**Kick-off: corded two-speed electric drill**

We need a mains drill with a pistol grip for people who drill at home, in steel, wood and masonry plugs, a few minutes at a time. We plan 100,000 a year. It sells in the middle of the home market: cost counts on every piece, but the drill must not feel disposable.

**Supply and safety**
- 230 V, rated input below 400 W, with a CEE 7/17 plug.
- Many homes have no reliable earth, so the tool must be double-insulated, with at least 8 mm of creepage from live parts to anything the user can touch.
- No air opening may be wider than 4 mm.
- The cord must stand a pull of 100 N.

**Work**
- Free speed of 800 to 1,200 rpm for steel and large holes, and 2,000 to 3,000 rpm for wood.
- At low speed, 3 N m in steady work and short peaks of 6 N m. Bits will jam; the drive must survive that.
- Feed force of 200 N.
- Shanks from 1.5 to 10 mm. The output must take any chuck with a 3/8-24 UNF thread.

**Handling**
- At most 290 mm long with the chuck in any position, 250 mm high with everything at the cord's exit, and 80 mm wide.
- At most 2.2 kg without the cord.
- The hole must be possible within 30 mm of a wall or ceiling above the tool.
- The user changes speed by hand, without tools, with the motor at rest. For long holes the drill must run on without a finger on the trigger.

**Surroundings and service**
- Dry rooms with drilling dust. Lubricant must stay inside when the drill lies on its side.
- A repair shop must be able to change the parts that wear fastest with a screwdriver.

Processes and suppliers are open.

---

**What the brief asks of the drive**

1. **Power.** Steady work of 3 N m at about half the free low speed, 540 rpm, is 3 × 56.5 = 170 W at the chuck. A 350 W universal motor has to turn half its input into work, and a little more to cover the gears' losses. I buy its wound parts: a field 58 mm across and 32 mm long, and an armature 35.2 mm across with a 0.4 mm air gap. It runs free at 26,000 rpm.

2. **Load cases.** These are 6 N m at the spindle, 200 N along it, and a jammed bit.

**Getting from 26,000 rpm to two speeds**

3. **Two stages.** One stage of 24:1 with a 9-tooth pinion needs a wheel of 218 teeth. Even at module 0.5 with a 25° helix that is 120 mm across, in a tool limited to 80 mm. Two stages fit: 9 to 49 teeth, then 9 to 40 or 17 to 32. The totals are 24.2 and 10.2, for 1,070 and 2,540 rpm.

4. **Gears, not a weakened supply.** Running only the 10.2 gear and slowing the motor electrically would ask 3 / 10.2 = 0.29 N m of it, against 0.12 N m through the low gear. This armature would overheat.

5. **Spindle above the motor.** A spindle on the motor axis would lie 45.5 mm below the top and miss the 30 mm limit. The countershaft lies to one side, so the spindle can sit 20 mm above the motor axis, 25.5 mm below the top.

6. **A sliding double wheel.** Wheels in constant mesh with a dog clutch change more easily, but need two free-running wheels and a separate clutch. One sintered double wheel slides 13 mm on two flats of the spindle. The low pair leaves mesh after 7.5 mm and the high pair enters after 8.2 mm, so both can never drive together. The entering tooth ends are pointed.

7. **Helical first, spur second.** The fast stage is helical for quiet running. At 6 N m its teeth carry about 100 N and draw the armature forward with 47 N, against the front bearing's shoulder. In the second stage the tooth force is 6 / 0.020 = 300 N; the same helix would load the fork with 140 N along the spindle. Spur teeth give no such thrust, so a sprung ball in a 30° notch is enough: it holds with 12 × tan 30° = 7 N at rest, and with up to 20 × tan 30° = 11.5 N as it climbs out.

**Carrying the feed force**

8. **One ball on the axis.** The 200 N runs from the spindle through a 6 mm ball to a hardened pad and the aluminium gear cover. Contact pressure on the flat pad is about 3.9 GPa, close to the 4.2 GPa usual as a static limit for ball bearings, so the pad is hardened tool steel. A thrust bearing would run cooler, but takes more room and money. A collar behind the front bush keeps the spindle in when a bit is pulled out.

**Keeping the shafts in line and the user insulated**

9. **A closed barrel with half a grip.** Two full clamshell halves would split the field's seat and the rear bearing's seat along a seam. I mould the barrel as one tube with the right half of the grip, and close the left with a cover. Glass-filled flame-retardant nylon, about 2.7 mm thick, is also the outer insulation. A metal barrel would need an insulating liner.

10. **Second insulation.** A resin tube separates the armature core from its shaft. The commutator ends 9 mm from the rear bearing: tolerances could take a bare 8 mm below the limit, and a short path there could make the chuck live. A 4 mm spigot beside the brushes lengthens the path to the rear seam to about 9 mm, and the brush tabs lean 20° away from it. Wall and spigot may each take 0.1 mm from this path, the housing's width 0.2 mm, the brush holder 0.15 mm and the play at its screw 0.15 mm, together 0.7 mm. That leaves 9 - 0.7 = 8.3 mm; a 3 mm spigot would leave only 8.4 - 0.7 = 7.7 mm.

11. **Metal where gears push.** Gear cover and gear case are die-cast aluminium. Two 3 mm dowels and the nose's 20.5 mm pilot line up the bushes. A felt ring in the nose, a shielded bearing and a shutter under the speed slider are there to keep grease in and dust out.

12. **Air.** A 54 mm fan draws air in through the rear cap, past the brushes and through the motor. A baffle leads it to the fan's eye, and it leaves through slots in the gear cover's rim. The baffle's 40 mm hole lets the armature pass at assembly.

**Holding the bit**

13. **Keyed chuck.** Three jaws run from 1.2 to 10.2 mm. Their nut has a 2 mm pitch on a thread about 21 mm across, a lead of 1.7°, so friction holds the grip. The key gears 12 teeth to the sleeve's 32, which multiplies the hand's torque 2.7 times.

**Making 100,000 a year**

- Housing, grip cover, cap, fan, baffle, slider and clamp: injection moulded, with draft and even walls. The field's seat has no draft, so that it grips along its length.
- Brush holders: phenolic mouldings, which stand the heat of the brushes.
- Gear case and cover: die cast, then joint faces milled and seats bored in one set-up.
- Armature shaft and countershaft: turned, hobbed, case hardened and ground. The hob needs room to run out.
- Double wheel: pressed and sintered, which forms the pointed tooth ends without cutting.
- Jaws and nut halves: metal injection moulded, then hardened and ground.
- Nose: turned from hexagon bar. Fork: zinc die casting.
- Spindle, input wheel, chuck body, sleeve and key: machined from steel bar. Thrust pad and rating plate: stamped. Key bar: cut from wire.
- Cord guard and bearing cup: moulded rubber.
- Bought: motor windings, brushes, switch with lock button, capacitor, bearings, bronze bushes, ball plunger, screws, cord with plug.

**Putting it together**

1. Build the chuck; press fan and bearings on the armature.
2. Press bushes, guide pin and dowels into their seats; screw the nose into the case with locking compound.
3. Load spindle, double wheel with fork, and countershaft into the case. Grease and close with the cover. Press in the ball plunger and snap on the slider.
4. Wind the armature's pinion into the gearbox along its helix.
5. Press the rubber bearing cup and the field into the housing and screw the field down; add baffle and cross bolt.
6. Put gearbox and armature in from the front and fit three long screws.
7. Fit the brushes from the rear, then the cap.
8. Wire the grip, clamp the cord, fit the grip cover, then plate and chuck. Test.

**Check against the brief**

| Target | Verdict |
|---|---|
| 230 V, below 400 W, CEE 7/17 | met: 350 W rating, bought plug |
| Double insulation, 8 mm creepage | to be tested; 9 mm at the rear bearing, about 9 mm at the brush leads and 8.3 mm there at worst |
| Openings up to 4 mm | met: under 3.7 mm at the surface |
| Cord pull 100 N | to be tested; a toothed clamp squeezes the 8 mm cord to 5 mm |
| Free speeds | met by ratio: 1,070 and 2,540 rpm |
| 3 N m steady | not shown yet; the motor's load curve must confirm the power, then to be tested for heat |
| 6 N m peaks, jams | to be tested; no clutch limits a jam, so its load on teeth and shafts must first be worked out from the armature's inertia and stall torque |
| 200 N feed | to be tested for pad wear |
| Shanks 1.5 to 10 mm | met: 1.2 to 10.2 mm |
| 3/8-24 UNF | met: 12 mm of thread |
| Length 290 mm | met: 263 mm with jaws shut, 250 mm open |
| Height 250 mm | met: about 223 mm with cord guard |
| Width 80 mm | met: 70.3 mm over the slider |
| Mass 2.2 kg | met on the design mass of 1.9 kg; to be weighed |
| 30 mm to a wall | met: 25.5 mm |
| Speed change by hand | met with a reservation, below |
| Runs on without a finger | met: lock button |
| Grease and dust | to be tested; joints are milled, without a gasket, and in low gear the shutter leaves the rear 4 mm of the slider's slot uncovered, so it must first be made 6 mm longer at the rear; its gap of up to 0.5 mm needs a wiper if it leaks |
| Fastest-wearing parts by screwdriver | met for the brushes: two cap screws, then one per holder |
| Cost | not costed |

**Trade-offs I accept.** About one shift in five is expected to meet tooth on tooth, and the user then turns the chuck a little by hand.

**Still open.** The sintered flanks see an estimated 1,000 MPa at 6 N m, near their limit for lasting use, so peaks must stay short. Before release I must fix the steel's grade and hardening, and work out the flanks' life at 6 N m and at the steady 3 N m, which gives 1,000 / √2 = 710 MPa.

design.py (build123d, millimetres) builds the pieces and their assembly, and ends with product, the parts list, where each made piece names the folder of its shop programs. Its other words: bodies: what moves as one, the first standing still; joins: how the copies of a body hold; joints: a tree, each at 0 in the pose drawn; after: joints that move first; holds_by: the pair that keeps a setting, or hand, or load; stops: copies that meet at the end of a range; couples: gears, screws, belts and cables; followers: pushed along until they touch; cables: drawn only; order: each copy with the way it comes from, and how far; show: about six seconds of the product at work; stands: false if it is held, hung or bolted down; beside: lies by the product; yearly: how many are made in a year; spec: the ratings, loads, sizes and flows of such a product; lead: screwed in along its way. Part 1 of 2:

FILE: design.py
"""Corded two-speed drill with a keyed chuck.

The drill's own axes: z along the motor toward the chuck, from the housing's front face; x down the grip; y to the left side.
"""
import math
from functools import cache

from build123d import *


ADD, CUT, KEEP = Mode.ADD, Mode.SUBTRACT, Mode.INTERSECT

# Housing and cap. A row is z, top, bottom, half width, x of the widest line, fullness of the top and of the bottom.
WALL = 2.7
SEAM, LIP_H = -82, 4
MOUTH = (0, -45.5, 33.5, 34, -3, 2.8, 2.4)
TAIL = (SEAM, -42, 41, 33, -3, 2.8, 2)
BARREL = [(-105, -40, 41, 32.7, -3, 2.8, 2), TAIL, (-56, -43.8, 39, 33.3, -3, 2.8, 2.05), (-28, -45, 35, 33.7, -3, 2.8, 2.3), MOUTH]
MOTOR_ROOM = [(SEAM + 2.5, -39.4, 29.9, 30.3, -3, 2.8, 2.4), (-54, -41.2, 30.2, 30.6, -3, 2.8, 2.4), (-27, -42.3, 30.5, 30.95, -3, 2.8, 2.4), (1, -42.8, 30.8, 31.3, -3, 2.8, 2.4)]
CAP = [TAIL, (-95, -40.7, 40.6, 32.4, -2.5, 2.7, 2), (-104, -39.4, 39.8, 31, -2, 2.6, 2.05), (-109, -37.5, 37.5, 28.5, -1, 2.5, 2.1),
       (-113, -32, 31, 23, 0, 2.4, 2.2), (-115.5, -21, 21, 15, 0, 2.3, 2.3), (-116.5, -8, 8, 6, 0, 2.3, 2.3)]
CAP_ROOM = [(SEAM + 1, -39.6, 38.5, 30.5, -3, 2.8, 2), (-95, -38.2, 38.1, 29.9, -2.5, 2.7, 2), (-103.5, -36.9, 37.3, 28.5, -2, 2.6, 2.05), (-108, -35.2, 35.2, 26.2, -1, 2.5, 2.1),
            (-111, -30.6, 29.7, 21.7, 0, 2.4, 2.2), (-113, -20.5, 20.5, 14.3, 0, 2.3, 2.3), (-114, -8, 8, 6, 0, 2.3, 2.3)]
FLOOR_R = 1500
VENT_W, VENT_PITCH, VENT_Z = 3.2, 6.4, -106.5
SIDE_VENT_L, SIDE_VENT_Z = 30, -99.3
CAP_SCREWS = [(-20.5, -105), (20.5, -105)]  # x, z
POST_TOP, CAP_SEAT = 14, 17.5
RECESS_D, PILOT_D, CLEAR_D = 7, 2.3, 3.2  # for 2.9 mm screws
BOLT_X, BOLT_Z, BOLT_SEAT = -33, -20.5, 28.7  # a thin nut on a cross bolt that keeps the baffle
PLATE_X, PLATE_Z, PLATE_SLOPE = -44.5, -45, 2.4
PLATE_L, PLATE_T, PLATE_FLAT, PLATE_R, PLATE_WRAP, PLATE_LEG = 30, 0.5, 13, 26, 47.5, 2

# Grip. A row is x, back, front, half width.
GRIP = [(20, -76, -10, 20), (32, -74, -15, 17.5), (44, -72.3, -20.3, 15.8), (58, -73, -26, 15), (76, -75.3, -28.5, 15.2), (95, -77, -29.3, 15.7),
        (122, -77.5, -34, 15.5), (140, -76.6, -38.7, 14.3), (148, -75.5, -41, 13.3)]
GRIP_END, BLEND = 153, 8
GRIP_TIP = [(151.5, -72.5, -43.3, 11.3), (GRIP_END, -67, -46, 8.8)]
GATE_Z = GRIP_TIP[-1][1] + 2.3  # housing and cover are gated on the butt, behind the cord guard
GRIP_ROOM_TIP = [(GRIP_END - WALL, -70, -44.8, 9.3)]
COVER_EDGE = [(27.2, -77.8), (27.2, -44.3), (55, -2.5), (170, -2.5), (170, -90), (55, -90), (55, -77.8)]  # x, z
GRIP_SCREWS = [(40, -46.6), (118, -68.8), (120, -44.1)]  # x, z
GRIP_SEAT, BOSS_TOP, GRIP_CLEAR_D = 8, 5.5, 3.6
SOCKETS = [(6.35, 6.35), (7.2, 7.2), (7.2, 6.35)]  # length and width, over the housing's bosses: the first locates the cover, the second is free, the slot keeps it from turning
SWITCH_AT = Pos(66, 0, -19.7) * Rot(0, 12, 0)  # the middle of the trigger's face
SWITCH_BOX = (4, -27, 32, 16, 24)  # its middle in x and z, and its size
TRIGGER_W, TRIGGER_T, TRIGGER_TRAVEL = 18, 12, 6.5
LOCK_AT, LOCK_D, LOCK_TOP, LOCK_TRAVEL = (3.2, -23.2), 7.5, 18.5, 2.5
CAPACITOR_BOX = (101, -41, 18, 13, 6)
GUARD_Z, GUARD_LEAN, GUARD_D, GUARD_L = -55.6, 14, 15, 24
GUARD_NECK = (11.4, 12.8, 3.5)  # its size and corner radius
GUARD_AT = Pos(GRIP_END, 0, GUARD_Z) * Rot(0, 90 - GUARD_LEAN, 0)
CORD_D = 8
CLAMP_AT, CLAMP_SPAN, CLAMP_GAP, CLAMP_T = GUARD_AT * Pos(0, 0, -19), 14.5, 6, 3
CLAMP_TOOTH, SADDLES = 1, 4.2  # the tooth kinks the cord between two saddles, and squeezes it from 6.8 or more to 5

# Motor: field 58 x 32, armature 35, 230 V, 350 W, 26,000 rpm free
FIELD_D, FIELD_BORE, AIR_GAP, STACK = 58, 36, 0.4, (-62, -30)
BAFFLE_Z, BAFFLE_T = -17, 1.8
FIELD_SCREWS = [(-23.3, 0), (23.3, 0)]
FIELD_RIBS, FIELD_LEDGE = [(45, BAFFLE_Z), (-45, BAFFLE_Z), (158, STACK[1]), (-158, STACK[1])], 3  # angle, and z of the front end
SHAFT_D, COMMUTATOR_D, COMMUTATOR, TUBE = 8, 20, (-93, -79), (-99, -9.5)  # the commutator ends 9 from the rear bearing
SHAFT_KNURLS = [(-39, -31), (-8.5, -3)]  # under the armature's core and under the fan
SEAT_D, SEAT_W, REAR_SEAT, FRONT_SEAT, WINDOW_Z = 19, 6, -108, -1, -99
FRONT_BEARING, REAR_BEARING = (7, 10.8, SEAT_D, SEAT_W), (6, 8.9, 15, 5)  # 607 and 696, shielded: bore, inner ring, outside, width
BEARING_FIT = 0.006  # k5
CUP_LIP, CUP_BORE, CUP_D = 1, 14.7, 19.5  # the rubber cup of the rear bearing is squeezed by a sixth, and takes up the moulded seat's scatter
FAN_D, FAN_Z, FAN_H, FAN_BLADES, FAN_BORE = 54, -13.5, 11, 13, SHAFT_D + 0.03  # the bore is hardly tight: the shaft's knurl drives the fan
BRUSH_W, BRUSH_H, BRUSH_L, BRUSH_SPRING = 5, 8, 10, 6  # the spring is 16 long when free
BRUSH_CAP, TAB_W, TAB_L = 0.5, 2.8, 7  # the field's lead is pushed on the cap's tab, DIN 46244 2.8 x 0.5
TAB_ROOT, TAB_LEAN = -5, 20  # the tab starts outside the holder and leans away from the rear cap's seam
HOLDER_SCREW, HOLDER_EAR, HOLDER_WALL = (8.5, 21), 2.5, 1.6
BRUSH_TURNS = (0, 180)

# Gear cover and case
JOINT, CASE_FRONT = 7.5, 76
JOINT_ROW = (JOINT, -45.35, 33.35, 33.85, -3, 2.8, 2.4)
CASE = [JOINT_ROW, (30, -45, 32.6, 33.5, -3, 2.8, 2.4), (52, -44.6, 31.6, 33.1, -3.2, 2.78, 2.4), (58, -44.4, 30.3, 32.9, -4, 2.75, 2.4), (63, -44.2, 27.8, 32.5, -6, 2.7, 2.4),
        (68.5, -43.9, 22, 31.7, -9, 2.72, 2.4), (72.7, -43, 14, 30.4, -14, 2.85, 2.4), (75, -41, 6, 27, -17, 2.6, 2.4), (CASE_FRONT, -38.5, 0, 24, -19, 2.5, 2.4)]
CASE_ROOM = [(JOINT - 1, -42.7, 30.7, 31.2, -3, 2.8, 2.4), (30, -42.3, 29.9, 30.7, -3, 2.8, 2.4), (52, -41.8, 28.7, 30.2, -3.2, 2.78, 2.4), (57, -41.6, 27.6, 30, -4, 2.75, 2.4),
             (62, -41.4, 25, 29.4, -6, 2.7, 2.4), (66.5, -41.1, 20, 28.2, -9, 2.65, 2.4), (70.3, -40.2, 12.7, 26.6, -13, 2.65, 2.4), (73, -37.5, 2, 23.5, -18, 2.6, 2.4)]
LUG_X, LUG_R, LUG_END, LUG_SEAT = 35, 6, 55.5, 48
TOP_SCREWS, TOP_SEAT = [(-25.6, 24), (-25.6, -24)], 60
CORNERS = [Pos(x, y) * Rot(0, 0, math.copysign(135, y)) * Pos(7.5, 0) for x, y in TOP_SCREWS]  # the middle of a rib, 15 long, from each of these screws out into the wall
CASE_SCREWS = [*TOP_SCREWS, (LUG_X, 0)]
DOWELS, DOWEL_D, DOWEL_L = [(-17.5, -29.5), (29, 8)], 3, 10  # they line up the bushes of cover and case
AIR_SLOTS, AIR_SLOT_W, AIR_SLOT_Z = [(-39, -22.5), (-12.5, 25)], 3.4, 3.3  # from x to x
FLANK_POCKETS, POCKET_W, POCKET_Z = [(-46, -36), (-34.8, -22.4), (13.5, 26)], 4.4, 39.5  # from x to x
SPEED_MARKS, SPEED_MARK = [(11.2, 19.5), (11.2, 55.3)], (4.6, 9.2, 1.5)  # x, z of two sunk fields beside the slider; their size and corner radius
NOSE_AF, NOSE_THREAD, NOSE_PITCH, NOSE_BACK, NOSE_SEAT, NOSE_FRONT = 35, 22, 1.5, 60, CASE_FRONT - 0.3, 84.4  # the thread strips at 17 kN and carries 7
NOSE_PILOT, PILOT_END, NOSE_LIP = NOSE_THREAD - NOSE_PITCH, 64, 13  # the pilot centres the nose
FELT = (11.6, 16, 3)  # bore, outside, width; between bush and lip it keeps grease in and dust out

# Gears: module, teeth, profile shift, pressure angle, helix (+ is right-handed), backlash off each tooth.
# Low gear is 24.2 to 1 (1,070 rpm), high gear 10.2 to 1 (2,540 rpm); the helix draws the armature toward the gear cover
MOTOR_PINION, INPUT_WHEEL = (0.5, 9, 0.35, 20, 25, 0.05), (0.5, 49, -0.35, 20, -25, 0.05)
LOW_PINION, LOW_WHEEL = (1, 9, 0.2, 25, 0, 0.05), (1, 40, -0.2, 25, 0, 0.1)
HIGH_PINION, HIGH_WHEEL = (1, 17, 0.2, 25, 0, 0.05), (1, 32, -0.2, 25, 0, 0.1)
KEY_PINION = (0.9, 12, 0.2, 25, 0, 0.05)
MOTOR_TIP, LOW_TIP = 6.2, 11.3  # turned a little under size, for a land on the teeth


def pitch_d(gear):
    return gear[0] * gear[1] / math.cos(math.radians(gear[4]))


SPINDLE_X = -20
FIRST_CENTRES, SECOND_CENTRES = ((pitch_d(a) + pitch_d(b)) / 2 for a, b in ((MOTOR_PINION, INPUT_WHEEL), (LOW_PINION, LOW_WHEEL)))
COUNTER_X = (FIRST_CENTRES**2 + SPINDLE_X**2 - SECOND_CENTRES**2) / (2 * SPINDLE_X)
COUNTER_Y = -math.sqrt(FIRST_CENTRES**2 - COUNTER_X**2)
COUNTER_TURN = math.degrees(math.atan2(-COUNTER_Y, SPINDLE_X - COUNTER_X))  # from the countershaft toward the spindle
MOTOR_TEETH, HIGH_TEETH, LOW_TEETH = (12, 22), (23, 28.8), (43, 51)  # from z to z
INPUT_Z, INPUT_W, INPUT_BORE = 14, 7, 8
SLIDING_GEAR_Z, HIGH_W, LOW_W, HUB_D, HUB_H = 37, 5.5, 8, 27, 0.4  # the fork bears on the two hubs, clear of the teeth
POINT_FLANK, POINT_RIDGE = 30, 25  # the slopes of the tooth ends that slide into mesh
SPINDLE_FLATS, FLATS_FROM, FLATS_TO, COLLAR_FRONT = 9, 21, 52, NOSE_BACK - 0.9
SPINDLE_BUSH, NOSE_BUSH, REAR_BUSH, FRONT_BUSH = (8, 12, 8), (12, 16, 20), (5, 9, 8), (6, 10, 16)  # bore, outside, length; sold oversize, for H7 seats
SPINDLE_BUSH_Z, REAR_BUSH_Z, FRONT_BUSH_Z = 11.5, 5.3, 52.2
JOURNAL_R, NECK_R = 1.2, 1  # the countershaft's shoulders are rounded against fatigue
REAR_SHOULDER = INPUT_Z + JOURNAL_R  # its radius lies inside the input wheel, on whose face the rear shim bears
LOW_HOBBED = (LOW_TEETH[0] - NECK_R, LOW_TEETH[1] + JOURNAL_R)  # the tooth gaps run out through the radii
FRONT_SHIM = (8.06, 14, 1)  # its bore clears the journal's radius, and a recess in the case centres it
PAD_Z, PAD_D, PAD_T, BALL_D, BALL_SEAT_D, SHIM_T = 8, 11.8, 1, 6, 5.6, 0.5

# Gear change
SHIFT = 13
TRACK_X, TRACK_W, TRACK_Y, TRACK_Z = -4, 22, 32.8, (18.7, 55)
SLIDER_Z, SLIDER_L, SLIDER_T, SLIDER_HEEL = 30, 19, 3.4, (1.4, 2.2)  # its heel is bevelled to pass over the track's ramp
STEM_X, STEM_Z, STEM_W, STEM_L = -11.6, 45.5, 4, 4.4
PLUNGER_Z, PLUNGER_D, PLUNGER_RECESS = 29.1, 5, (6, 0.5)  # its closed end lies in the track, its ball bears on the fork
PLUNGER_Y, PLUNGER_L, PLUNGER_BALL, PLUNGER_TRAVEL = 25.7, 7, 4, 1.2
PRESS, SLIP = 0.03, 0.02  # the interference of a press fit between metals, and the play of a fit that locates
GUIDE_AT, GUIDE_D, GUIDE_BORE, GUIDE_LEAD_IN, GUIDE_L, GUIDE_Z = (-3, 17), 4, 4.1, 5.5, 60, 8.5
FORK_Z, FORK_T, FORK_WEB, FORK_GAP = SLIDING_GEAR_Z + (HIGH_W + LOW_W) / 2, 2.4, 2.6, HIGH_W + LOW_W + 2 * HUB_H + 0.2
FORK_CHEEK = [(-15.8, PLUNGER_Y), (-15.8, 6.5), (-10.5, 1.5), (2, 14), (2, PLUNGER_Y)]
RAIL_Y, RAIL_W, SHUTTER_Y, SHUTTER_W, SHUTTER_END = PLUNGER_Y - 0.1, 6, 28, 7, 18
NOTCH, NOTCH_SLOPE, NOTCHES = 1.35, 30, (PLUNGER_Z - FORK_Z, PLUNGER_Z - FORK_Z + SHIFT)  # each draws the fork home from 2.3 away
BALL_OUT = PLUNGER_Y - RAIL_Y + NOTCH - PLUNGER_BALL / 2 * (1 / math.cos(math.radians(NOTCH_SLOPE)) - 1)  # how far the ball stands out in a notch

# Chuck, from its rear face; it grips 1.5 to 10, and its jaws run from 1.2 to 10.2
CHUCK_Z, CHUCK_L, CHUCK_NOSE_D, CHUCK_BORE = 85, 48, 25, 10.5
THREAD_D, THREAD_PITCH, THREAD_L = 9.525, 25.4 / 24, 14  # 3/8-24 UNF
SLEEVE_D, SLEEVE_BORE, SLEEVE, KNURLS = 33, 30.3, (2, 31.5), [(3.5, 9.5), (16, 22)]
SLEEVE_TEETH, TOOTH_ROOT, TOOTH_RISE = 32, 29.1, 8
KEY_HOLE_Z, KEY_PILOT = 36.3, 4
NUT, NUT_D, NUT_SPLIT, NUT_PRESS = (19.2, 28), 30, -30, 0.06  # the halves butt, so that the sleeve grips them
NUT_PITCH, THREAD_START, FLANK, NUT_TIP, NUT_GRIP, NUT_PLAY = 2, 20.8, 12, 0.68, 0.9, 0.5  # trapezoidal thread on a cone
JAW_D, JAW_ANGLE, JAW_TIP, JAW_TIP_R, JAW_L, JAW_CREST = 5.5, 15, 44.5, 3.9, 37.8, 1.15
JAW_OPEN, SLEEVE_TURN = 5.12, 8.4 * 360
JAW_SLOPE = math.tan(math.radians(JAW_ANGLE))
JAW_AXIS = Pos(JAW_TIP_R, 0, JAW_TIP) * Rot(0, -JAW_ANGLE, 0)
JAW_CLOSING = SLEEVE_TURN / 360 * NUT_PITCH * JAW_SLOPE
JAW_TRAVEL = JAW_CLOSING / math.sin(math.radians(JAW_ANGLE))
JAW_LAND = 2 * (JAW_OPEN - JAW_CLOSING) * math.tan(math.radians(60))
KEY_L, KEY_SHANK, KEY_TEETH, KEY_BAR_D, KEY_BAR_L, KEY_BAR_Z = 29, 7.5, (17.5, 24.5), 3, 57, 6.5


def oval(z, top, bottom, half, widest, full_top, full_bottom):
    """The outline that one row describes."""
    points = []
    for k in range(24):
        c, s = math.sin(k * math.pi / 12), -math.cos(k * math.pi / 12)
        n, reach = (full_bottom, bottom - widest) if c > 0 else (full_top, widest - top)
        r = (abs(c) ** n + abs(s) ** n) ** (-1 / n)
        points.append((widest + reach * r * c, half * r * s, z))
    return Wire(Edge.make_spline(points, periodic=True, parameters=list(range(25))))


def even(rows, count):
    """Rows at even steps, on curves that pass through the given ones and never overshoot them."""
    steps = [math.dist(a[:4], b[:4]) for a, b in zip(rows, rows[1:])]
    rates = [[(v - u) / h for u, v in zip(a, b)] for a, b, h in zip(rows, rows[1:], steps)]
    slopes = [rates[0], *([2 * p * q / (p + q) if p * q > 0 else 0 for p, q in zip(a, b)] for a, b in zip(rates, rates[1:])), rates[-1]]
    for i in range(count):
        s, k = i * sum(steps) / (count - 1), 0
        while k < len(steps) - 1 and s > steps[k]:
            s, k = s - steps[k], k + 1
        t, h = s / steps[k], steps[k]
        yield [(1 + 2 * t) * (1 - t) ** 2 * a + t * (1 - t) ** 2 * h * p + t * t * (3 - 2 * t) * b + t * t * (t - 1) * h * q
               for a, b, p, q in zip(rows[k], rows[k + 1], slopes[k], slopes[k + 1])]


def lofted(rows, count=0):
    return Solid.make_loft([oval(*row) for row in (even(rows, count) if count else rows)], ruled=len(rows) == 2)


def inset(row, by, z=None):
    return (row[0] if z is None else z, row[1] + by, row[2] - by, row[3] - by, *row[4:])


def up(z):
    return Pos(0, 0, z)


def side(x, z):
    """A place whose z axis points to the drill's left side."""
    return Pos(x, 0, z) * Rot(-90, 0, 0)


def peg(d, z0, z1, draft=0, mode=ADD):
    """A round feature, d across at z0, that narrows by the draft toward z1."""
    end = d - 2 * abs(z1 - z0) * math.tan(math.radians(draft))
    axis = Plane((0, 0, z0), x_dir=(1, 0, 0), z_dir=(0, 0, z1 - z0))
    add(Solid.make_cone(d / 2, end / 2, abs(z1 - z0), axis) if draft else Solid.make_cylinder(d / 2, abs(z1 - z0), axis), mode=mode)


def bar(w, l, z0, z1, draft=0, mode=ADD):
    """A rectangular feature, w by l at z0, that narrows by the draft toward z1."""
    lean = abs(z1 - z0) * math.tan(math.radians(draft))
    base = Plane((0, 0, z0), x_dir=(0, 1, 0) if z1 > z0 else (0, -1, 0), z_dir=(1, 0, 0))
    add(base * Pos(-l / 2, 0, -w / 2) * Solid.make_wedge(l, abs(z1 - z0), w, lean, lean, l - lean, w - lean), mode=mode)


def turned(profile):
    """The solid that a profile of (diameter, z) points sweeps about z."""
    with BuildPart() as part:
        with BuildSketch(Plane.XZ):
            Polygon([(d / 2, z) for d, z in profile], align=None)
        revolve(axis=Axis.Z)
    return part.part


def tip_d(gear):
    return pitch_d(gear) + 2 * gear[0] * (1 + gear[2])


def root_d(gear):
    return tip_d(gear) - 4.5 * gear[0]


def twist(gear, length):
    """The degrees that a gear's teeth wind through over a length."""
    return math.degrees(2 * length * math.tan(math.radians(gear[4])) / pitch_d(gear))


def toothed(gear, gap_first=False):
    """The section of an involute gear with a tooth, or a gap, on +x."""
    module, teeth, shift, pressure_angle, helix, backlash = gear
    slope = math.tan(math.radians(pressure_angle))
    angle = math.atan(slope / math.cos(math.radians(helix)))
    base, root, tip = pitch_d(gear) / 2 * math.cos(angle), root_d(gear) / 2, tip_d(gear) / 2
    half = (math.pi / 2 + 2 * shift * slope - backlash / module) / teeth + math.tan(angle) - angle

    def flank(r, tooth, way):
        roll = math.acos(min(base / r, 1))
        at = 2 * math.pi * (tooth + gap_first / 2) / teeth + way * (half - math.tan(roll) + roll)
        return r * math.cos(at), r * math.sin(at)

    foot, edges = base if base > root + 0.2 else root, []
    for k in range(teeth):
        for way in (-1, 1):
            edges.append(Edge.make_three_point_arc(*(flank(r, k, way) for r in (foot, 0.6 * foot + 0.4 * tip, tip))))
            if foot > root:
                edges.append(Edge.make_line(flank(root, k, way), flank(foot, k, way)))
        edges.append(Edge.make_three_point_arc(*(flank(tip, k, way) for way in (-1, 0, 1))))
        edges.append(Edge.make_three_point_arc(flank(root, k, 1), flank(root, k + 0.5, 0), flank(root, k + 1, -1)))
    return Face(Wire(edges))


def lug(z0, z1, draft=0):
    """The lobe along the underside that takes the bottom screw."""
    with BuildPart() as part:
        for z in (z0, z1):
            less = z * math.tan(math.radians(draft))
            flank = [(LUG_X + x - less, y - less) for x, y in ((-7, 17), (-2.3, 9), (1, 6.4), (4.5, 4.2))]
            with BuildSketch(Plane.XY.offset(z)):
                with BuildLine():
                    curve = Spline(*flank, (LUG_X + LUG_R - less, 0), *((x, -y) for x, y in flank[::-1]), tangents=[(1, -1), (-1, -1)])
                    Polyline(curve @ 1, (LUG_X - 12, 0), curve @ 0)
                make_face()
        loft()
    return part.part


# Housing

@cache
def barrel_and_grip(wall):
    """The barrel blended into the grip: its outside, or with a wall its inside."""
    rows = [inset(row, wall) for row in GRIP] + (GRIP_ROOM_TIP if wall else GRIP_TIP)
    with BuildPart() as part:
        add(lofted([inset(row, wall) for row in BARREL]))
        add(Plane((0, 0, 0), x_dir=(0, 0, 1), z_dir=(1, 0, 0)) * lofted([(*row, (row[1] + row[2]) / 2, 3, 3) for row in rows], 36))
        fillet(part.edges().filter_by(lambda edge: GRIP[0][0] < edge.bounding_box().min.X < GRIP[2][0]), BLEND + wall)
    return part.part


def cover_window(gap=0):
    """The prism within which the grip cover lies."""
    with BuildPart() as window:
        with BuildSketch(Plane.XZ.offset(-40)) as edge:
            Polygon(COVER_EDGE, align=None)
            fillet(edge.vertices().group_by(Axis.X)[0], 3.5)
            if gap:
                offset(amount=-gap)
        extrude(amount=70, dir=(0, -1, 0), taper=0.7)
    return window.part


def left_side():
    return Pos(0, 100, 0) * Solid.make_box(500, 200, 500).translate((-250, -100, -250))

def nest(edge):
    """Notched ribs, from a side wall of the grip up to edge, that shut in switch and capacitor"""
    way = -math.copysign(1, edge)
    with BuildPart() as ribs:
        for place, (x, z, w, t, l), along, across in ((SWITCH_AT, SWITCH_BOX, 4, (-11, 11)), (Pos(), CAPACITOR_BOX, 0, (0,))):
            with Locations(place * side(x, z)):
                with Locations((0, along)):
                    bar(w + 7, 1.5, edge, -way * 18, -0.6)
                with Locations([(u, 0) for u in across]):
                    bar(1.5, l + 30 if w > 20 else l + 7, edge, -way * 18, -0.6)
                bar(w + 0.2, l + 0.2, -way * (t / 2 + 0.05), 0, -1, CUT)
        with Locations(SWITCH_AT * side(0, -10)):
            bar(TRIGGER_W + 0.8, 20, -way * (TRIGGER_T / 2 + 0.4), 0, -1, CUT)
    return ribs.part


def grip_openings():
    """Where the trigger and the cord guard pass through the seam of the grip."""
    with BuildPart() as openings:
        with Locations(SWITCH_AT * side(0, -7)):
            for way in (-1, 1):
                bar(TRIGGER_W + 0.8, 15, way * (TRIGGER_T / 2 + 0.4), 0, -1)
        with BuildSketch(Plane.YZ.offset(GRIP_END + 1)):
            with Locations((0, GUARD_Z)):
                RectangleRounded(*GUARD_NECK)
        extrude(amount=-WALL - 2)
    return openings.part


def grip_core():
    """The room in the housing's half of the grip, with the place of the cover"""
    with BuildPart() as core:
        add(barrel_and_grip(WALL))
        add(left_side())
        add(cover_window(), mode=KEEP)
        add(nest(-2), mode=CUT)
        with Locations([side(*at) for at in GRIP_SCREWS]):
            peg(6.2, BOSS_TOP, -18, -0.7, CUT)
            peg(PILOT_D, BOSS_TOP + 1, -10)
        with Locations(CLAMP_AT * side(0, 0)):
            with GridLocations(0, SADDLES, 1, 2):
                bar(CLAMP_SPAN, 1.4, -CLAMP_GAP / 2, -18, -0.7, CUT)  # saddles for the cord
            with GridLocations(CLAMP_SPAN, 0, 2, 1):
                peg(6, CLAMP_GAP / 2, -18, -0.7, CUT)
                peg(PILOT_D, CLAMP_GAP, -8.5)
        add(grip_openings())
    return core.part


def motor_core():
    """The room for the motor, with its ribs, bosses and rear bearing seat"""
    floor = MOTOR_ROOM[0][0]
    with BuildPart() as core:
        add(lofted(MOTOR_ROOM))
        with Locations((0, 0, floor + 0.8 - FLOOR_R)):
            Sphere(FLOOR_R, rotation=(90, 0, 0), mode=CUT)  # the floor thickens toward the bearing tower
        for angle, end in FIELD_RIBS:
            with Locations(Rot(0, 0, angle) * Pos(FIELD_D / 2 - FIELD_LEDGE + 10, 0)):
                bar(20, 2.7, floor - 1, end, 0.55, CUT)
        peg(FIELD_D, STACK[0], STACK[1] - 3)  # the ribs grip the field in a seat without draft, and it stands on their ledges
        peg(FIELD_D, STACK[1] - 3, BAFFLE_Z + 1, -2)
        with Locations(CORNERS):
            bar(15, 9.3, floor - 1, 0, 0.55, CUT)
        with Locations(TOP_SCREWS):
            peg(8.3, BAFFLE_Z, 0, 0.6, CUT)
            peg(3.4, 1, BAFFLE_Z - 1)
        with Locations((LUG_X, 0)):
            peg(5.6, 1, -12, 1)
            peg(3.4, -11, -28.5)
        with Locations(FIELD_SCREWS):
            peg(7.2, STACK[0], floor - 1, -0.7, CUT)
            peg(2.8, STACK[0] + 1, floor + 3.3)
        for turn in BRUSH_TURNS:
            with Locations(Rot(0, 0, turn) * Pos(*HOLDER_SCREW)):
                peg(6.2, floor + 5, floor - 1, -2, CUT)
                peg(PILOT_D, floor + 6, SEAM)
            with Locations(Rot(0, 0, turn) * Pos(-10, 22)):
                peg(9, floor + 1, SEAM, 1)  # air, and the brush's lead
        peg(COMMUTATOR_D + 4, floor + 1, REAR_SEAT + SEAT_W + 1, 1)
        bar(34, 9, floor + 1, WINDOW_Z, 1)  # air windows
        bar(BRUSH_W + 4.4, 30, floor + 1, WINDOW_Z, 1)  # brush windows
        peg(SEAT_D, WINDOW_Z, REAR_SEAT)
        peg(14, REAR_SEAT + 1, REAR_SEAT - 4, 1)
        for x, z in CAP_SCREWS:
            with Locations((x, POST_TOP - 5)):
                bar(2.8, 5, floor + 1, SEAM - 10, 0.6)  # cores out the post
    return core.part


def boss_cores():
    """The room behind the two top screw bosses and beside the bottom one, open to the rear"""
    with BuildPart() as cores:
        with Locations([corner * Pos(-8.4, 0) for corner in CORNERS]):
            bar(6.8, 8.5, BAFFLE_Z, SEAM - 3, -0.55)
        with Locations((LUG_X - 1.5, 7.3), (LUG_X - 1.5, -7.3)):
            bar(4.4, 7.4, -21, SEAM - 3, -0.55)
    return cores.part


def cap_pilots():
    with BuildPart() as pilots:
        with Locations([side(*at) for at in CAP_SCREWS]):
            peg(PILOT_D, POST_TOP - 11, POST_TOP + 1)
    return pilots.part


def plate_band(r0, r1, length, wrap, crown=0):
    """A band between two radii that follows the top of the housing."""
    with BuildPart() as band:
        with BuildSketch(Plane.XY.offset(-length / 2)):
            with BuildLine():
                inner, outer = (CenterArc((PLATE_R + crown, PLATE_FLAT / 2), r, 180, -wrap) for r in (r0, r1))
                Polyline(inner @ 0, (PLATE_R - r0, 0), (PLATE_R - r1, 0), outer @ 0)
                Polyline(inner @ 1, inner @ 1 + (inner % 1) * PLATE_LEG, outer @ 1 + (outer % 1) * PLATE_LEG, outer @ 1)
            make_face()
            mirror(about=Plane.XZ)
        extrude(amount=length)
    return band.part


PLATE_AT = Pos(PLATE_X, 0, PLATE_Z) * Rot(0, -PLATE_SLOPE, 0)


def housing_outside():
    with BuildPart() as housing:
        add(lofted([inset(TAIL, 2.65, SEAM + 1), inset(TAIL, 3.05, SEAM - LIP_H)]))  # spigot for the cap; beside the brushes it makes the creepage path over 8 mm
        add(lofted([inset(TAIL, 4.3, SEAM + 2), inset(TAIL, 4.15, SEAM - LIP_H - 1)]), mode=CUT)
        with BuildSketch(Plane.XY.offset(SEAM + 2)):
            with Locations((-40, 0)):
                Rectangle(20, 28)
            with Locations((3, 0)):
                Rectangle(42, 80)
        extrude(amount=-LIP_H - 3, mode=KEEP)
        add(barrel_and_grip(0).split(Plane.XY.offset(SEAM)))
        add(lug(-24, 0))
        peg(COMMUTATOR_D + 9, SEAM + 1, REAR_SEAT + SEAT_W - 1.5, 1)  # bearing tower
        peg(SEAT_D + 5.4, REAR_SEAT + SEAT_W - 1, REAR_SEAT - 2.3, 1)
        for x, z in CAP_SCREWS:
            with Locations((x, POST_TOP - 4.85)):
                bar(6.4, 10, SEAM + 1, z - 3.3, 0.55)  # post
        add(PLATE_AT * plate_band(PLATE_R - PLATE_T - 0.02, PLATE_R + 3, PLATE_L + 0.6, PLATE_WRAP + 1, 0.07), mode=CUT)
        with Locations(side(BOLT_X, BOLT_Z), side(BOLT_X, BOLT_Z) * Rot(180, 0, 0)):
            peg(10, BOLT_SEAT, 20, -3)
            peg(10.6, BOLT_SEAT + 1.3, 40, -3, CUT)
            peg(5.4, 15, 40, 0, CUT)
        with Locations(side(BOLT_X, BOLT_Z) * Rot(180, 0, 0)):
            peg(9.7, BOLT_SEAT, 40, -1, CUT)
        with BuildSketch(Plane(side(BOLT_X, BOLT_Z) * Pos(0, 0, BOLT_SEAT))):  # keeps the nut from turning
            RegularPolygon(4.1, 6, major_radius=False, rotation=30)
        extrude(amount=3, mode=CUT)
    return housing.part


def make_motor_housing():
    with BuildPart() as housing:
        add(housing_outside())
        for core in (motor_core(), grip_core(), boss_cores(), cap_pilots()):
            add(core, mode=CUT)
    return housing.part


def cover_core():
    """The room in the grip cover"""
    with BuildPart() as core:
        add(barrel_and_grip(WALL))
        add(nest(4), mode=CUT)
        with Locations([side(*at) for at in GRIP_SCREWS]):
            peg(RECESS_D + 3, BOSS_TOP - 1.5, 22, -1, CUT)
        for at, size in zip(GRIP_SCREWS, SOCKETS):
            with BuildSketch(Plane(side(*at) * up(BOSS_TOP))):
                SlotOverall(*size)
            extrude(amount=-BOSS_TOP, taper=-1)
        add(grip_openings())
    return core.part


def screw_wells(places, seat, hole=CLEAR_D):
    with BuildPart() as wells:
        with Locations([side(*at) for at in places]):
            peg(RECESS_D - 0.3, seat, 36, -1)
            peg(hole, seat - 4, seat + 1)
    return wells.part


def cover_holes():
    with BuildPart() as holes:
        add(screw_wells(GRIP_SCREWS, GRIP_SEAT, GRIP_CLEAR_D))
        with Locations(SWITCH_AT * side(*LOCK_AT)):
            peg(LOCK_D + 0.7, 7, 20, -1)
    return holes.part


def make_grip_cover():
    with BuildPart() as cover:
        add(barrel_and_grip(0))
        add(cover_window(0.1) & left_side(), mode=KEEP)
        add(cover_core(), mode=CUT)
        add(cover_holes(), mode=CUT)
    return cover.part


def cap_core():
    with BuildPart() as core:
        add(lofted(CAP_ROOM, 20))
        for x, z in CAP_SCREWS:  # bosses that lie on the housing's posts
            with BuildSketch(Plane(side(x, z) * Pos(0, 0, POST_TOP) * Rot(-0.6, 0, 0))):
                Circle(RECESS_D / 2 + 1.6)
                Trapezoid(RECESS_D + 3.6, 14, 89, align=(Align.CENTER, Align.MAX), rotation=180)
            extrude(amount=20, mode=CUT)
    return core.part


def cap_vents():
    with BuildPart() as vents:
        with GridLocations(VENT_PITCH, 0, 5, 1):
            bar(VENT_W - 0.2, 70, VENT_Z, -120, -1)
    return vents.part


def side_slot(x0, x1, z, width, y0):
    """A round-ended slot that opens to the left side from y0 outward."""
    with BuildPart() as slot:
        with BuildSketch(Plane.XZ.offset(-y0)):
            with Locations(((x0 + x1) / 2, z)):
                SlotOverall(x1 - x0, width - 0.3)
        with BuildSketch(Plane.XZ.offset(-40)):
            with Locations(((x0 + x1) / 2, z)):
                SlotOverall(x1 - x0 + 0.7, width + 0.4)
        loft()
    return slot.part


def cap_side_vent():
    return side_slot(-SIDE_VENT_L / 2, SIDE_VENT_L / 2, SIDE_VENT_Z, VENT_W, 20)


def make_rear_cap():
    with BuildPart() as cap:
        add(lofted(CAP, 20))
        for core in (cap_core(), cap_vents(), cap_side_vent(), cap_side_vent().mirror(Plane.XZ), screw_wells(CAP_SCREWS, CAP_SEAT)):
            add(core, mode=CUT)
    return cap.part


def make_rating_plate():
    with BuildPart() as plate:
        add(plate_band(PLATE_R - PLATE_T, PLATE_R, PLATE_L, PLATE_WRAP))
        fillet(plate.edges().filter_by(GeomType.LINE).filter_by(lambda edge: edge.length < 1).group_by(Axis.X)[-1], 2)
    return plate.part


def make_cord_guard():
    with BuildPart() as guard:
        peg(GUARD_D, -3, GUARD_L, 0.6)
        fillet(guard.edges().group_by(Axis.Z)[-1], 1.5)
        with Locations(Rot(0, GUARD_LEAN, 0)):  # neck and flange lie square to the grip's end
            bar(30, 30, 0.05, -10, mode=CUT)
            peg(GUARD_D + 2, -WALL - 0.05, -WALL - 2.8)
        with BuildSketch(Plane.XY.rotated((0, GUARD_LEAN, 0)).offset(1)):
            RectangleRounded(*GUARD_NECK, rotation=90)
        extrude(amount=-WALL - 2)
        peg(CORD_D + 0.1, -10, GUARD_L, mode=CUT)
    return guard.part


def make_cord_clamp():
    with BuildPart() as clamp:
        with BuildSketch():
            SlotCenterToCenter(CLAMP_SPAN, 6.6)
        extrude(amount=CLAMP_T, taper=2)
        bar(CORD_D, 2, 0, -CLAMP_TOOTH, 20)
        with GridLocations(CLAMP_SPAN, 0, 2, 1):
            peg(CLEAR_D, 0, CLAMP_T, mode=CUT)
    return clamp.part


# Motor

def sector(r0, r1, start, size):
    with BuildSketch() as sketch:
        with BuildLine():
            inner, outer = (CenterArc((0, 0), r, start, size) for r in (r0, r1))
            Line(inner @ 0, outer @ 0)
            Line(inner @ 1, outer @ 1)
        make_face()
    return sketch.sketch


def make_field_core():
    with BuildPart() as core:
        with BuildSketch(Plane.XY.offset(STACK[0])):
            Circle(FIELD_D / 2)
            Rectangle(FIELD_D, FIELD_D - 6, mode=KEEP)
            Circle(FIELD_BORE / 2, mode=CUT)
            for start in (-52, 128):
                add(sector(20, 25, start, 104) + sector(17, 21, start + 27, 50), mode=CUT)  # room for the coils between the poles
            with Locations(FIELD_SCREWS):
                Circle(3.6)
                Circle(1.9, mode=CUT)
        extrude(amount=STACK[1] - STACK[0])
    return core.part


def make_field_coil():
    with BuildPart() as coil:
        with BuildSketch(Plane.XY.offset(STACK[0] - 10)):
            add(sector(20, 25, 24, 132))
        extrude(amount=STACK[1] - STACK[0] + 20)
        fillet(coil.edges().filter_by(GeomType.CIRCLE), 2)
        with BuildSketch(Plane.XY.offset(STACK[0])):
            add(sector(19, 26, 52, 76))
        extrude(amount=STACK[1] - STACK[0], mode=CUT)
    return coil.part


def make_armature_winding():
    with BuildPart() as winding:
        for z0, z1 in ((STACK[0] - 10, STACK[0]), (STACK[1], STACK[1] + 10)):
            peg(32, z0, z1)
        fillet(winding.edges().group_by(Axis.Z)[0] + winding.edges().group_by(Axis.Z)[-1], 6)
        with PolarLocations(13.3, 12):
            peg(4.8, *STACK)
        peg(SHAFT_D + 3, STACK[0] - 10, STACK[1] + 10, mode=CUT)
    return winding.part


def make_armature_core():
    with BuildPart() as core:
        peg(FIELD_BORE - 2 * AIR_GAP, *STACK)
        with PolarLocations(13.3, 12):
            peg(4.8, *STACK, mode=CUT)
            with Locations((3.5, 0)):
                bar(4, 1.8, *STACK, mode=CUT)
        peg(SHAFT_D + 3, *TUBE)  # insulating tube; with its flange it keeps 8 mm of creepage between live parts and shaft
        peg(COMMUTATOR_D - 3, TUBE[0], TUBE[0] + 1)
        peg(SHAFT_D, *TUBE, mode=CUT)
    return core.part


def make_commutator():
    with BuildPart() as commutator:
        peg(COMMUTATOR_D, *COMMUTATOR)
        with PolarLocations(COMMUTATOR_D / 2, 24):
            bar(1.5, 0.5, *COMMUTATOR, mode=CUT)
        peg(SHAFT_D + 8, COMMUTATOR[1], STACK[0] - 9)  # the winding's leads
        peg(SHAFT_D + 3, COMMUTATOR[0], STACK[0], mode=CUT)
        add(make_armature_winding(), mode=CUT)
    return commutator.part


# Diameter and z along each shaft
ARMATURE_SHAFT = [(5.4, REAR_SEAT + 0.2), (6 + BEARING_FIT, REAR_SEAT + 0.5), (6 + BEARING_FIT, REAR_SEAT + SEAT_W), (7.7, REAR_SEAT + SEAT_W), (SHAFT_D + 0.06, REAR_SEAT + SEAT_W + 1),
                  (SHAFT_D + 0.06, FRONT_SEAT), (7 + BEARING_FIT, FRONT_SEAT), (7 + BEARING_FIT, FRONT_SEAT + SEAT_W),
                  (5.2, MOTOR_TEETH[0] - 5), (4.4, MOTOR_TEETH[0] - 3), (4, MOTOR_TEETH[0] - 1), (4, MOTOR_TEETH[0]),  # the neck follows the hob's run-out
                  (MOTOR_TIP, MOTOR_TEETH[0] + 1.4), (MOTOR_TIP, MOTOR_TEETH[1] - 0.4), (MOTOR_TIP - 0.8, MOTOR_TEETH[1])]
COUNTERSHAFT = [(4.4, REAR_BUSH_Z + 0.2), (4.97, REAR_BUSH_Z + 0.5), (4.97, REAR_SHOULDER), (INPUT_BORE - 0.5, REAR_SHOULDER), (INPUT_BORE + PRESS, REAR_SHOULDER + 0.5), (INPUT_BORE + PRESS, INPUT_Z + INPUT_W),
                (12, INPUT_Z + INPUT_W), (12, HIGH_TEETH[0]), (tip_d(HIGH_PINION), HIGH_TEETH[0]), (tip_d(HIGH_PINION), HIGH_TEETH[1]),
                (6.8, HIGH_TEETH[1]), (6.8, LOW_TEETH[0]), (LOW_TIP, LOW_TEETH[0]), (LOW_TIP, LOW_TEETH[1]),
                (5.97, LOW_TEETH[1]), (5.97, FRONT_BUSH_Z + FRONT_BUSH[2] - 0.5), (5.4, FRONT_BUSH_Z + FRONT_BUSH[2] - 0.2)]
BALL_Z = PAD_Z + PAD_T + BALL_D / 2
SPINDLE_BACK = BALL_Z + BALL_D / math.sqrt(2) - BALL_SEAT_D / 2  # the ball lies in a cone of 90 degrees
SPINDLE = [(7.2, SPINDLE_BACK), (7.97, SPINDLE_BACK + 0.4), (7.97, FLATS_FROM), (11, FLATS_FROM), (11.97, FLATS_FROM + 0.5), (11.97, COLLAR_FRONT - 2.5), (15, COLLAR_FRONT - 2.5), (15, COLLAR_FRONT),
           (11.97, COLLAR_FRONT), (11.97, CHUCK_Z), (8, CHUCK_Z), (8, CHUCK_Z + 2), (THREAD_D, CHUCK_Z + 2.8), (THREAD_D, CHUCK_Z + THREAD_L - 0.8), (7.9, CHUCK_Z + THREAD_L)]


def shaft(profile):
    return turned([(0, profile[0][1]), *profile, (0, profile[-1][1])])


def along_teeth(section, gear, z0, z1):
    """A section of a gear, drawn out straight or along its helix."""
    return up(z0) * (Solid.extrude_linear_with_rotation(section, (0, 0, 0), (0, 0, z1 - z0), twist(gear, z1 - z0)) if gear[4] else Solid.extrude(section, (0, 0, z1 - z0)))


def tooth_gaps(gear, z0, z1):
    """What the hob takes away."""
    with BuildSketch() as gaps:
        Circle(tip_d(gear))
        add(toothed(gear), mode=CUT)
    return along_teeth(gaps.face(), gear, z0, z1)


def drill_point(d):
    return d / 2 / math.tan(math.radians(59))


def drilled(d, z0, z1):
    """A hole from z0 to z1, with the drill's point beyond."""
    return turned([(0, z0), (d, z0), (d, z1), (0, z1 + math.copysign(drill_point(d), z1 - z0))])


def make_armature_shaft():
    with BuildPart() as part:
        add(shaft(ARMATURE_SHAFT))
        add(tooth_gaps(MOTOR_PINION, *MOTOR_TEETH), mode=CUT)
    return part.part


def make_fan():
    with BuildPart() as fan:
        peg(FAN_D, FAN_H, FAN_H - 1.6)
        peg(SHAFT_D + 6, FAN_H, FAN_H - 6.5, 1)
        with PolarLocations(FAN_D / 2 - 7.2, FAN_BLADES):
            bar(14, 1.5, FAN_H - 1, 0, 1)
        peg(FAN_BORE, 0, FAN_H, mode=CUT)
    return fan.part


def bolt_core():
    with BuildPart() as core:
        with Locations(side(BOLT_X, BOLT_Z - BAFFLE_Z)):
            peg(5.2, 0, 40, -0.55)
    return core.part


def make_baffle():
    with BuildPart() as baffle:
        with BuildSketch():
            add(Face(oval(*inset(MOUTH, 3.6))))
            Circle(20, mode=CUT)
        extrude(amount=BAFFLE_T)
        with Locations((BOLT_X, 0)):  # spacer between the housing's walls, round the cross bolt
            bar(9.4, 60, BAFFLE_T, BOLT_Z - BAFFLE_Z - 4.6, 1)
        add(lofted([inset(MOUTH, 3.12, -9), inset(MOUTH, 3, BAFFLE_T)]), mode=KEEP)
        with BuildSketch(Plane.XY.offset(BAFFLE_T)):
            with Locations(CORNERS):
                SlotCenterToCenter(15, 8.8)
        extrude(amount=-11, taper=-0.6, mode=CUT)
        add([bolt_core(), bolt_core().mirror(Plane.XZ)], mode=CUT)
    return baffle.part


CARBON_END = COMMUTATOR_D / 2 + BRUSH_L
BRUSH_END = CARBON_END + BRUSH_SPRING
BRUSH_Z = -HOLDER_WALL - BRUSH_H / 2 - 0.1
BRUSH_AXIS = Pos(0, 0, SEAM + BRUSH_Z) * Rot(-90, 0, 0)
TAB_AT = Pos(TAB_ROOT, 0, BRUSH_END + BRUSH_CAP) * Rot(0, -TAB_LEAN, 0)


def brush_channel():
    """The bore that guides the brush on four sides, with a slit for the cap's tab."""
    with BuildPart() as channel:
        with Locations(side(0, BRUSH_Z)):
            bar(BRUSH_W + 0.1, BRUSH_H + 0.1, BRUSH_END + BRUSH_CAP, 0, -0.55)
            with Locations((-BRUSH_W / 2 - 1, 0)):
                bar(3, TAB_W + 0.1, BRUSH_END + BRUSH_CAP, 0, -0.55)
    return channel.part

def make_brush_holder():
    y0, y1 = COMMUTATOR_D / 2 + 1.5, BRUSH_END + BRUSH_CAP + HOLDER_WALL
    with BuildPart() as holder:
        with Locations((0, (y0 + y1) / 2)):
            bar(BRUSH_W + 3.8, y1 - y0, 0, 2 * BRUSH_Z, 1)
        with Locations((HOLDER_SCREW[0] - 1, HOLDER_SCREW[1])):
            bar(9, 7, 0, -HOLDER_EAR, 1)
        with Locations(HOLDER_SCREW):
            peg(CLEAR_D, 0, -HOLDER_EAR, mode=CUT)
        add(brush_channel(), mode=CUT)
    return holder.part


def make_brush_carbon():
    with BuildPart() as carbon:
        bar(BRUSH_W, BRUSH_H, COMMUTATOR_D / 2 - 1, CARBON_END)
        with Locations(Rot(90, 0, 0)):
            peg(COMMUTATOR_D + 0.02, -BRUSH_H, BRUSH_H, mode=CUT)
    return carbon.part


def make_brush_cap():
    with BuildPart() as cap:
        bar(BRUSH_W - 0.2, BRUSH_H - 0.4, BRUSH_END, BRUSH_END + BRUSH_CAP)
        with Locations((TAB_ROOT / 2, 0)):
            bar(-TAB_ROOT, TAB_W, BRUSH_END, BRUSH_END + BRUSH_CAP)
        with Locations(TAB_AT * Pos(-TAB_L / 2, 0)):
            bar(TAB_L, TAB_W, -BRUSH_CAP, 0)
        peg(1.2, CARBON_END, BRUSH_END)  # copper lead
    return cap.part


def ring(bore, outside, length):
    with BuildPart() as part:
        peg(outside, 0, length)
        peg(bore, 0, length, mode=CUT)
    return part.part


def make_brush_spring():
    return ring(BRUSH_W - 1.4, BRUSH_W - 0.6, BRUSH_SPRING)


def bearing_rings(bore, inner, outside, width):
    return ring(bore, inner, width), ring(inner + 0.1, outside, width)


def make_bearing_cup():
    """Rubber of 80 Shore, before it is squeezed into its seat."""
    mouth = CUP_LIP + REAR_BEARING[3]
    return turned([(CUP_BORE - 2.2, 0), (SEAT_D - 0.6, 0), (CUP_D, 1), (CUP_D, mouth), (CUP_BORE + 1.2, mouth), (CUP_BORE, mouth - 0.8), (CUP_BORE, CUP_LIP), (CUP_BORE - 2.2, CUP_LIP)])


# Gearbox

def gear_cover_outside():
    """The gear cover as cast, before its air slots."""
    with BuildPart() as cover:
        add(lofted([inset(MOUTH, 3, -2), inset(MOUTH, 2.8)]))  # spigot for the housing
        with Locations(CORNERS):
            bar(20, 8.8, 0, -3, -2, CUT)  # clears the housing's ribs
        add(lofted([MOUTH, JOINT_ROW]))
        add(lug(0, JOINT, 0.65))
        with Locations((SPINDLE_X, 0)):  # bosses
            peg(SPINDLE_BUSH[1] + 5.6, JOINT - 1, SPINDLE_BUSH_Z + SPINDLE_BUSH[2], 1.5)
        with Locations((COUNTER_X, COUNTER_Y)):
            peg(REAR_BUSH[1] + 5, JOINT - 1, REAR_BUSH_Z + REAR_BUSH[2], 2)
        with Locations(GUIDE_AT):
            peg(GUIDE_D + 5, JOINT - 1, JOINT + 7, 2)
    return cover.part


def gear_cover_core():
    """The fan's chamber"""
    with BuildPart() as core:
        add(lofted([inset(MOUTH, 4.3, -3), inset(MOUTH, 4.7, JOINT - 2.2)]))
        peg(SEAT_D + 5, FRONT_SEAT, JOINT, -2, CUT)
        with Locations((COUNTER_X, COUNTER_Y)):
            peg(REAR_BUSH[1] + 4.4, REAR_BUSH_Z - 2.6, JOINT, -3, CUT)
        with Locations(TOP_SCREWS):
            peg(8, 0, JOINT, -2, CUT)
        with Locations(CORNERS):
            bar(15, 7, 0, JOINT, -2, CUT)
        with Locations(DOWELS):
            peg(DOWEL_D + 3.6, 0.5, JOINT, -3, CUT)
        with Locations(CASE_SCREWS):
            peg(4.9, -3, JOINT + 1, 1)
    return core.part


def air_slots():
    """The slots in the rim's left side; they stop short of the bosses behind them."""
    with BuildPart() as slots:
        for x0, x1 in AIR_SLOTS:
            add(side_slot(x0, x1, AIR_SLOT_Z, AIR_SLOT_W, 13))
        with Locations(TOP_SCREWS[0]):
            peg(9, 0, JOINT, mode=CUT)
            with Locations((0, -5)):
                bar(9, 10, 0, JOINT, mode=CUT)
        with Locations((COUNTER_X, 0)):
            bar(21, 50, 0, JOINT, mode=CUT)
    return slots.part


# Machined seats: x, y, diameter, z of the mouth and of the floor
COVER_SEATS = [(0, 0, SEAT_D, FRONT_SEAT, FRONT_SEAT + SEAT_W), (0, 0, 13, JOINT, FRONT_SEAT), (SPINDLE_X, 0, SPINDLE_BUSH[1], SPINDLE_BUSH_Z + SPINDLE_BUSH[2], PAD_Z),
               (COUNTER_X, COUNTER_Y, REAR_BUSH[1], REAR_BUSH_Z + REAR_BUSH[2], REAR_BUSH_Z - 0.6), (*GUIDE_AT, GUIDE_D + PRESS, JOINT + 7, GUIDE_Z - 1),
               *((*at, DOWEL_D - PRESS, JOINT, JOINT - DOWEL_L / 2 - 0.6) for at in DOWELS)]
CASE_SEATS = [(COUNTER_X, COUNTER_Y, FRONT_BUSH[1], FRONT_BUSH_Z, FRONT_BUSH_Z + FRONT_BUSH[2] + 0.6), (COUNTER_X, COUNTER_Y, FRONT_SHIM[1] + 0.5, FRONT_BUSH_Z - SHIM_T, FRONT_BUSH_Z),
              (SPINDLE_X, 0, NOSE_PILOT, NOSE_BACK, CASE_FRONT), (SPINDLE_X, 0, NOSE_THREAD, CASE_FRONT, PILOT_END), (SPINDLE_X, 0, NOSE_AF - 1, CASE_FRONT, NOSE_SEAT),
              (*GUIDE_AT, GUIDE_D - PRESS, GUIDE_Z + GUIDE_L - 8, GUIDE_Z + GUIDE_L + 1), *((*at, DOWEL_D + SLIP, JOINT, JOINT + DOWEL_L / 2 + 1.5) for at in DOWELS)]


def bore(seats):
    for x, y, d, mouth, floor in seats:
        with Locations((x, y)):
            peg(d, mouth, floor, mode=CUT)


def make_gear_cover():
    with BuildPart() as cover:
        add(gear_cover_outside())
        add(gear_cover_core(), mode=CUT)
        add([air_slots(), air_slots().mirror(Plane.XZ)], mode=CUT)
        bore(COVER_SEATS)
    return cover.part


def case_outside():
    with BuildPart() as case:
        add(lofted([inset(row, -1.5) for row in CASE], 24))  # the pad that the slider's track lies in
        with BuildSketch(Plane(side(-2.4, 37.2) * Pos(0, 0, 20))):
            RectangleRounded(43, 59, 10)
        extrude(amount=18, taper=20, mode=KEEP)
        add(lofted(CASE, 26))
        add(lug(JOINT, LUG_END, 0.65))
        with BuildSketch(Plane.YZ.offset(TRACK_X)):
            Polygon((TRACK_Y, TRACK_Z[0]), (TRACK_Y, TRACK_Z[1]), (TRACK_Y + 3, TRACK_Z[1] + 5), (TRACK_Y + 3, TRACK_Z[0] - 5), align=None)
        extrude(amount=TRACK_W / 2, both=True, mode=CUT)
        with Locations(side(-16, 70.8)):
            bar(13, 5, 29.2, 40, -3, CUT)  # pocket at the nose
        add([flank_pockets(), speed_marks()], mode=CUT)
    return case.part


def speed_marks():
    with BuildPart() as marks:
        with BuildSketch(Plane.XZ.offset(-40)):
            with Locations(SPEED_MARKS):
                RectangleRounded(*SPEED_MARK)
        extrude(amount=15)
        add(lofted([inset(row, -0.9) for row in CASE], 24), mode=CUT)
    return marks.part


def flank_pockets():
    with BuildPart() as pockets:
        for x0, x1 in FLANK_POCKETS:
            with Locations(side((x0 + x1) / 2, POCKET_Z), side((x0 + x1) / 2, POCKET_Z) * Rot(180, 0, 0)):
                bar(x1 - x0, POCKET_W, 40, 14, 0.6)
        add(lofted([inset(CASE[1], 1.3), inset(CASE[2], 1.3)]), mode=CUT)
    return pockets.part


def case_core():
    """The room for the gears"""
    with BuildPart() as core:
        add(lofted(CASE_ROOM, 22))
        with Locations((LUG_X - 3, 0)):
            bar(11.6, 6, JOINT - 1, LUG_SEAT - 3.5, 0.8)  # channel for the bottom screw
        with Locations((SPINDLE_X, 0)):
            peg(NOSE_THREAD + 7, NOSE_BACK, CASE_FRONT, -2, CUT)
        with Locations(TOP_SCREWS):
            peg(12.4, TOP_SEAT - 3.5, CASE_FRONT, -1.5, CUT)
        with Locations((COUNTER_X, COUNTER_Y)):
            peg(FRONT_SHIM[1] + 2.2, FRONT_BUSH_Z - SHIM_T, CASE_FRONT, -1.5, CUT)
            with Locations(Rot(0, 0, COUNTER_TURN) * Pos(8, 0)):
                bar(6, 7, NOSE_BACK + 0.5, CASE_FRONT, -2, CUT)  # ties this boss to that of the nose
            peg(8, FRONT_BUSH_Z - 1, CASE_FRONT - 5, 2)
        with Locations(((STEM_X + TRACK_X) / 2, TRACK_Y)):
            bar(17, 2 * (TRACK_Y - SHUTTER_Y - 0.55), PLUNGER_Z - 4.5, CASE_FRONT, -0.55, CUT)  # pad that holds the detent; the fork's shutter runs under it
        with Locations(GUIDE_AT):
            peg(GUIDE_D + 3.6, GUIDE_Z + GUIDE_L - 8, CASE_FRONT, -2, CUT)
        with Locations(DOWELS):
            peg(DOWEL_D + 3, JOINT - 2, CASE_FRONT, -0.6, CUT)
        with Locations((Vector(DOWELS[0]) + Vector(TOP_SCREWS[1])) / 2):
            bar(7, 6, TOP_SEAT - 3, CASE_FRONT, -2, CUT)  # ties a dowel's boss to that of the screw beside it
    return core.part


def case_wells():
    """The sunk seats of the three long screws"""
    with BuildPart() as wells:
        for at, seat in zip(CASE_SCREWS, (TOP_SEAT, TOP_SEAT, LUG_SEAT)):
            with Locations(at):
                peg(8.3, seat, CASE_FRONT + 1, -0.8)
                peg(4.7, seat + 1, seat - 4, 1)
    return wells.part


def shift_slot():
    with BuildPart() as slot:
        with Locations(side(STEM_X, STEM_Z - SHIFT / 2)):
            bar(STEM_W + 1.2, STEM_L + SHIFT, 28, TRACK_Y + 1, -0.6)
    return slot.part


def make_gear_case():
    with BuildPart() as case:
        add(case_outside())
        for core in (case_core(), case_wells(), shift_slot()):
            add(core, mode=CUT)
        bore(CASE_SEATS)
        with Locations(side(TRACK_X, PLUNGER_Z)):
            peg(PLUNGER_D - PRESS, PLUNGER_Y, 40, mode=CUT)
            peg(PLUNGER_RECESS[0], TRACK_Y - PLUNGER_RECESS[1], 40, mode=CUT)
    return case.part
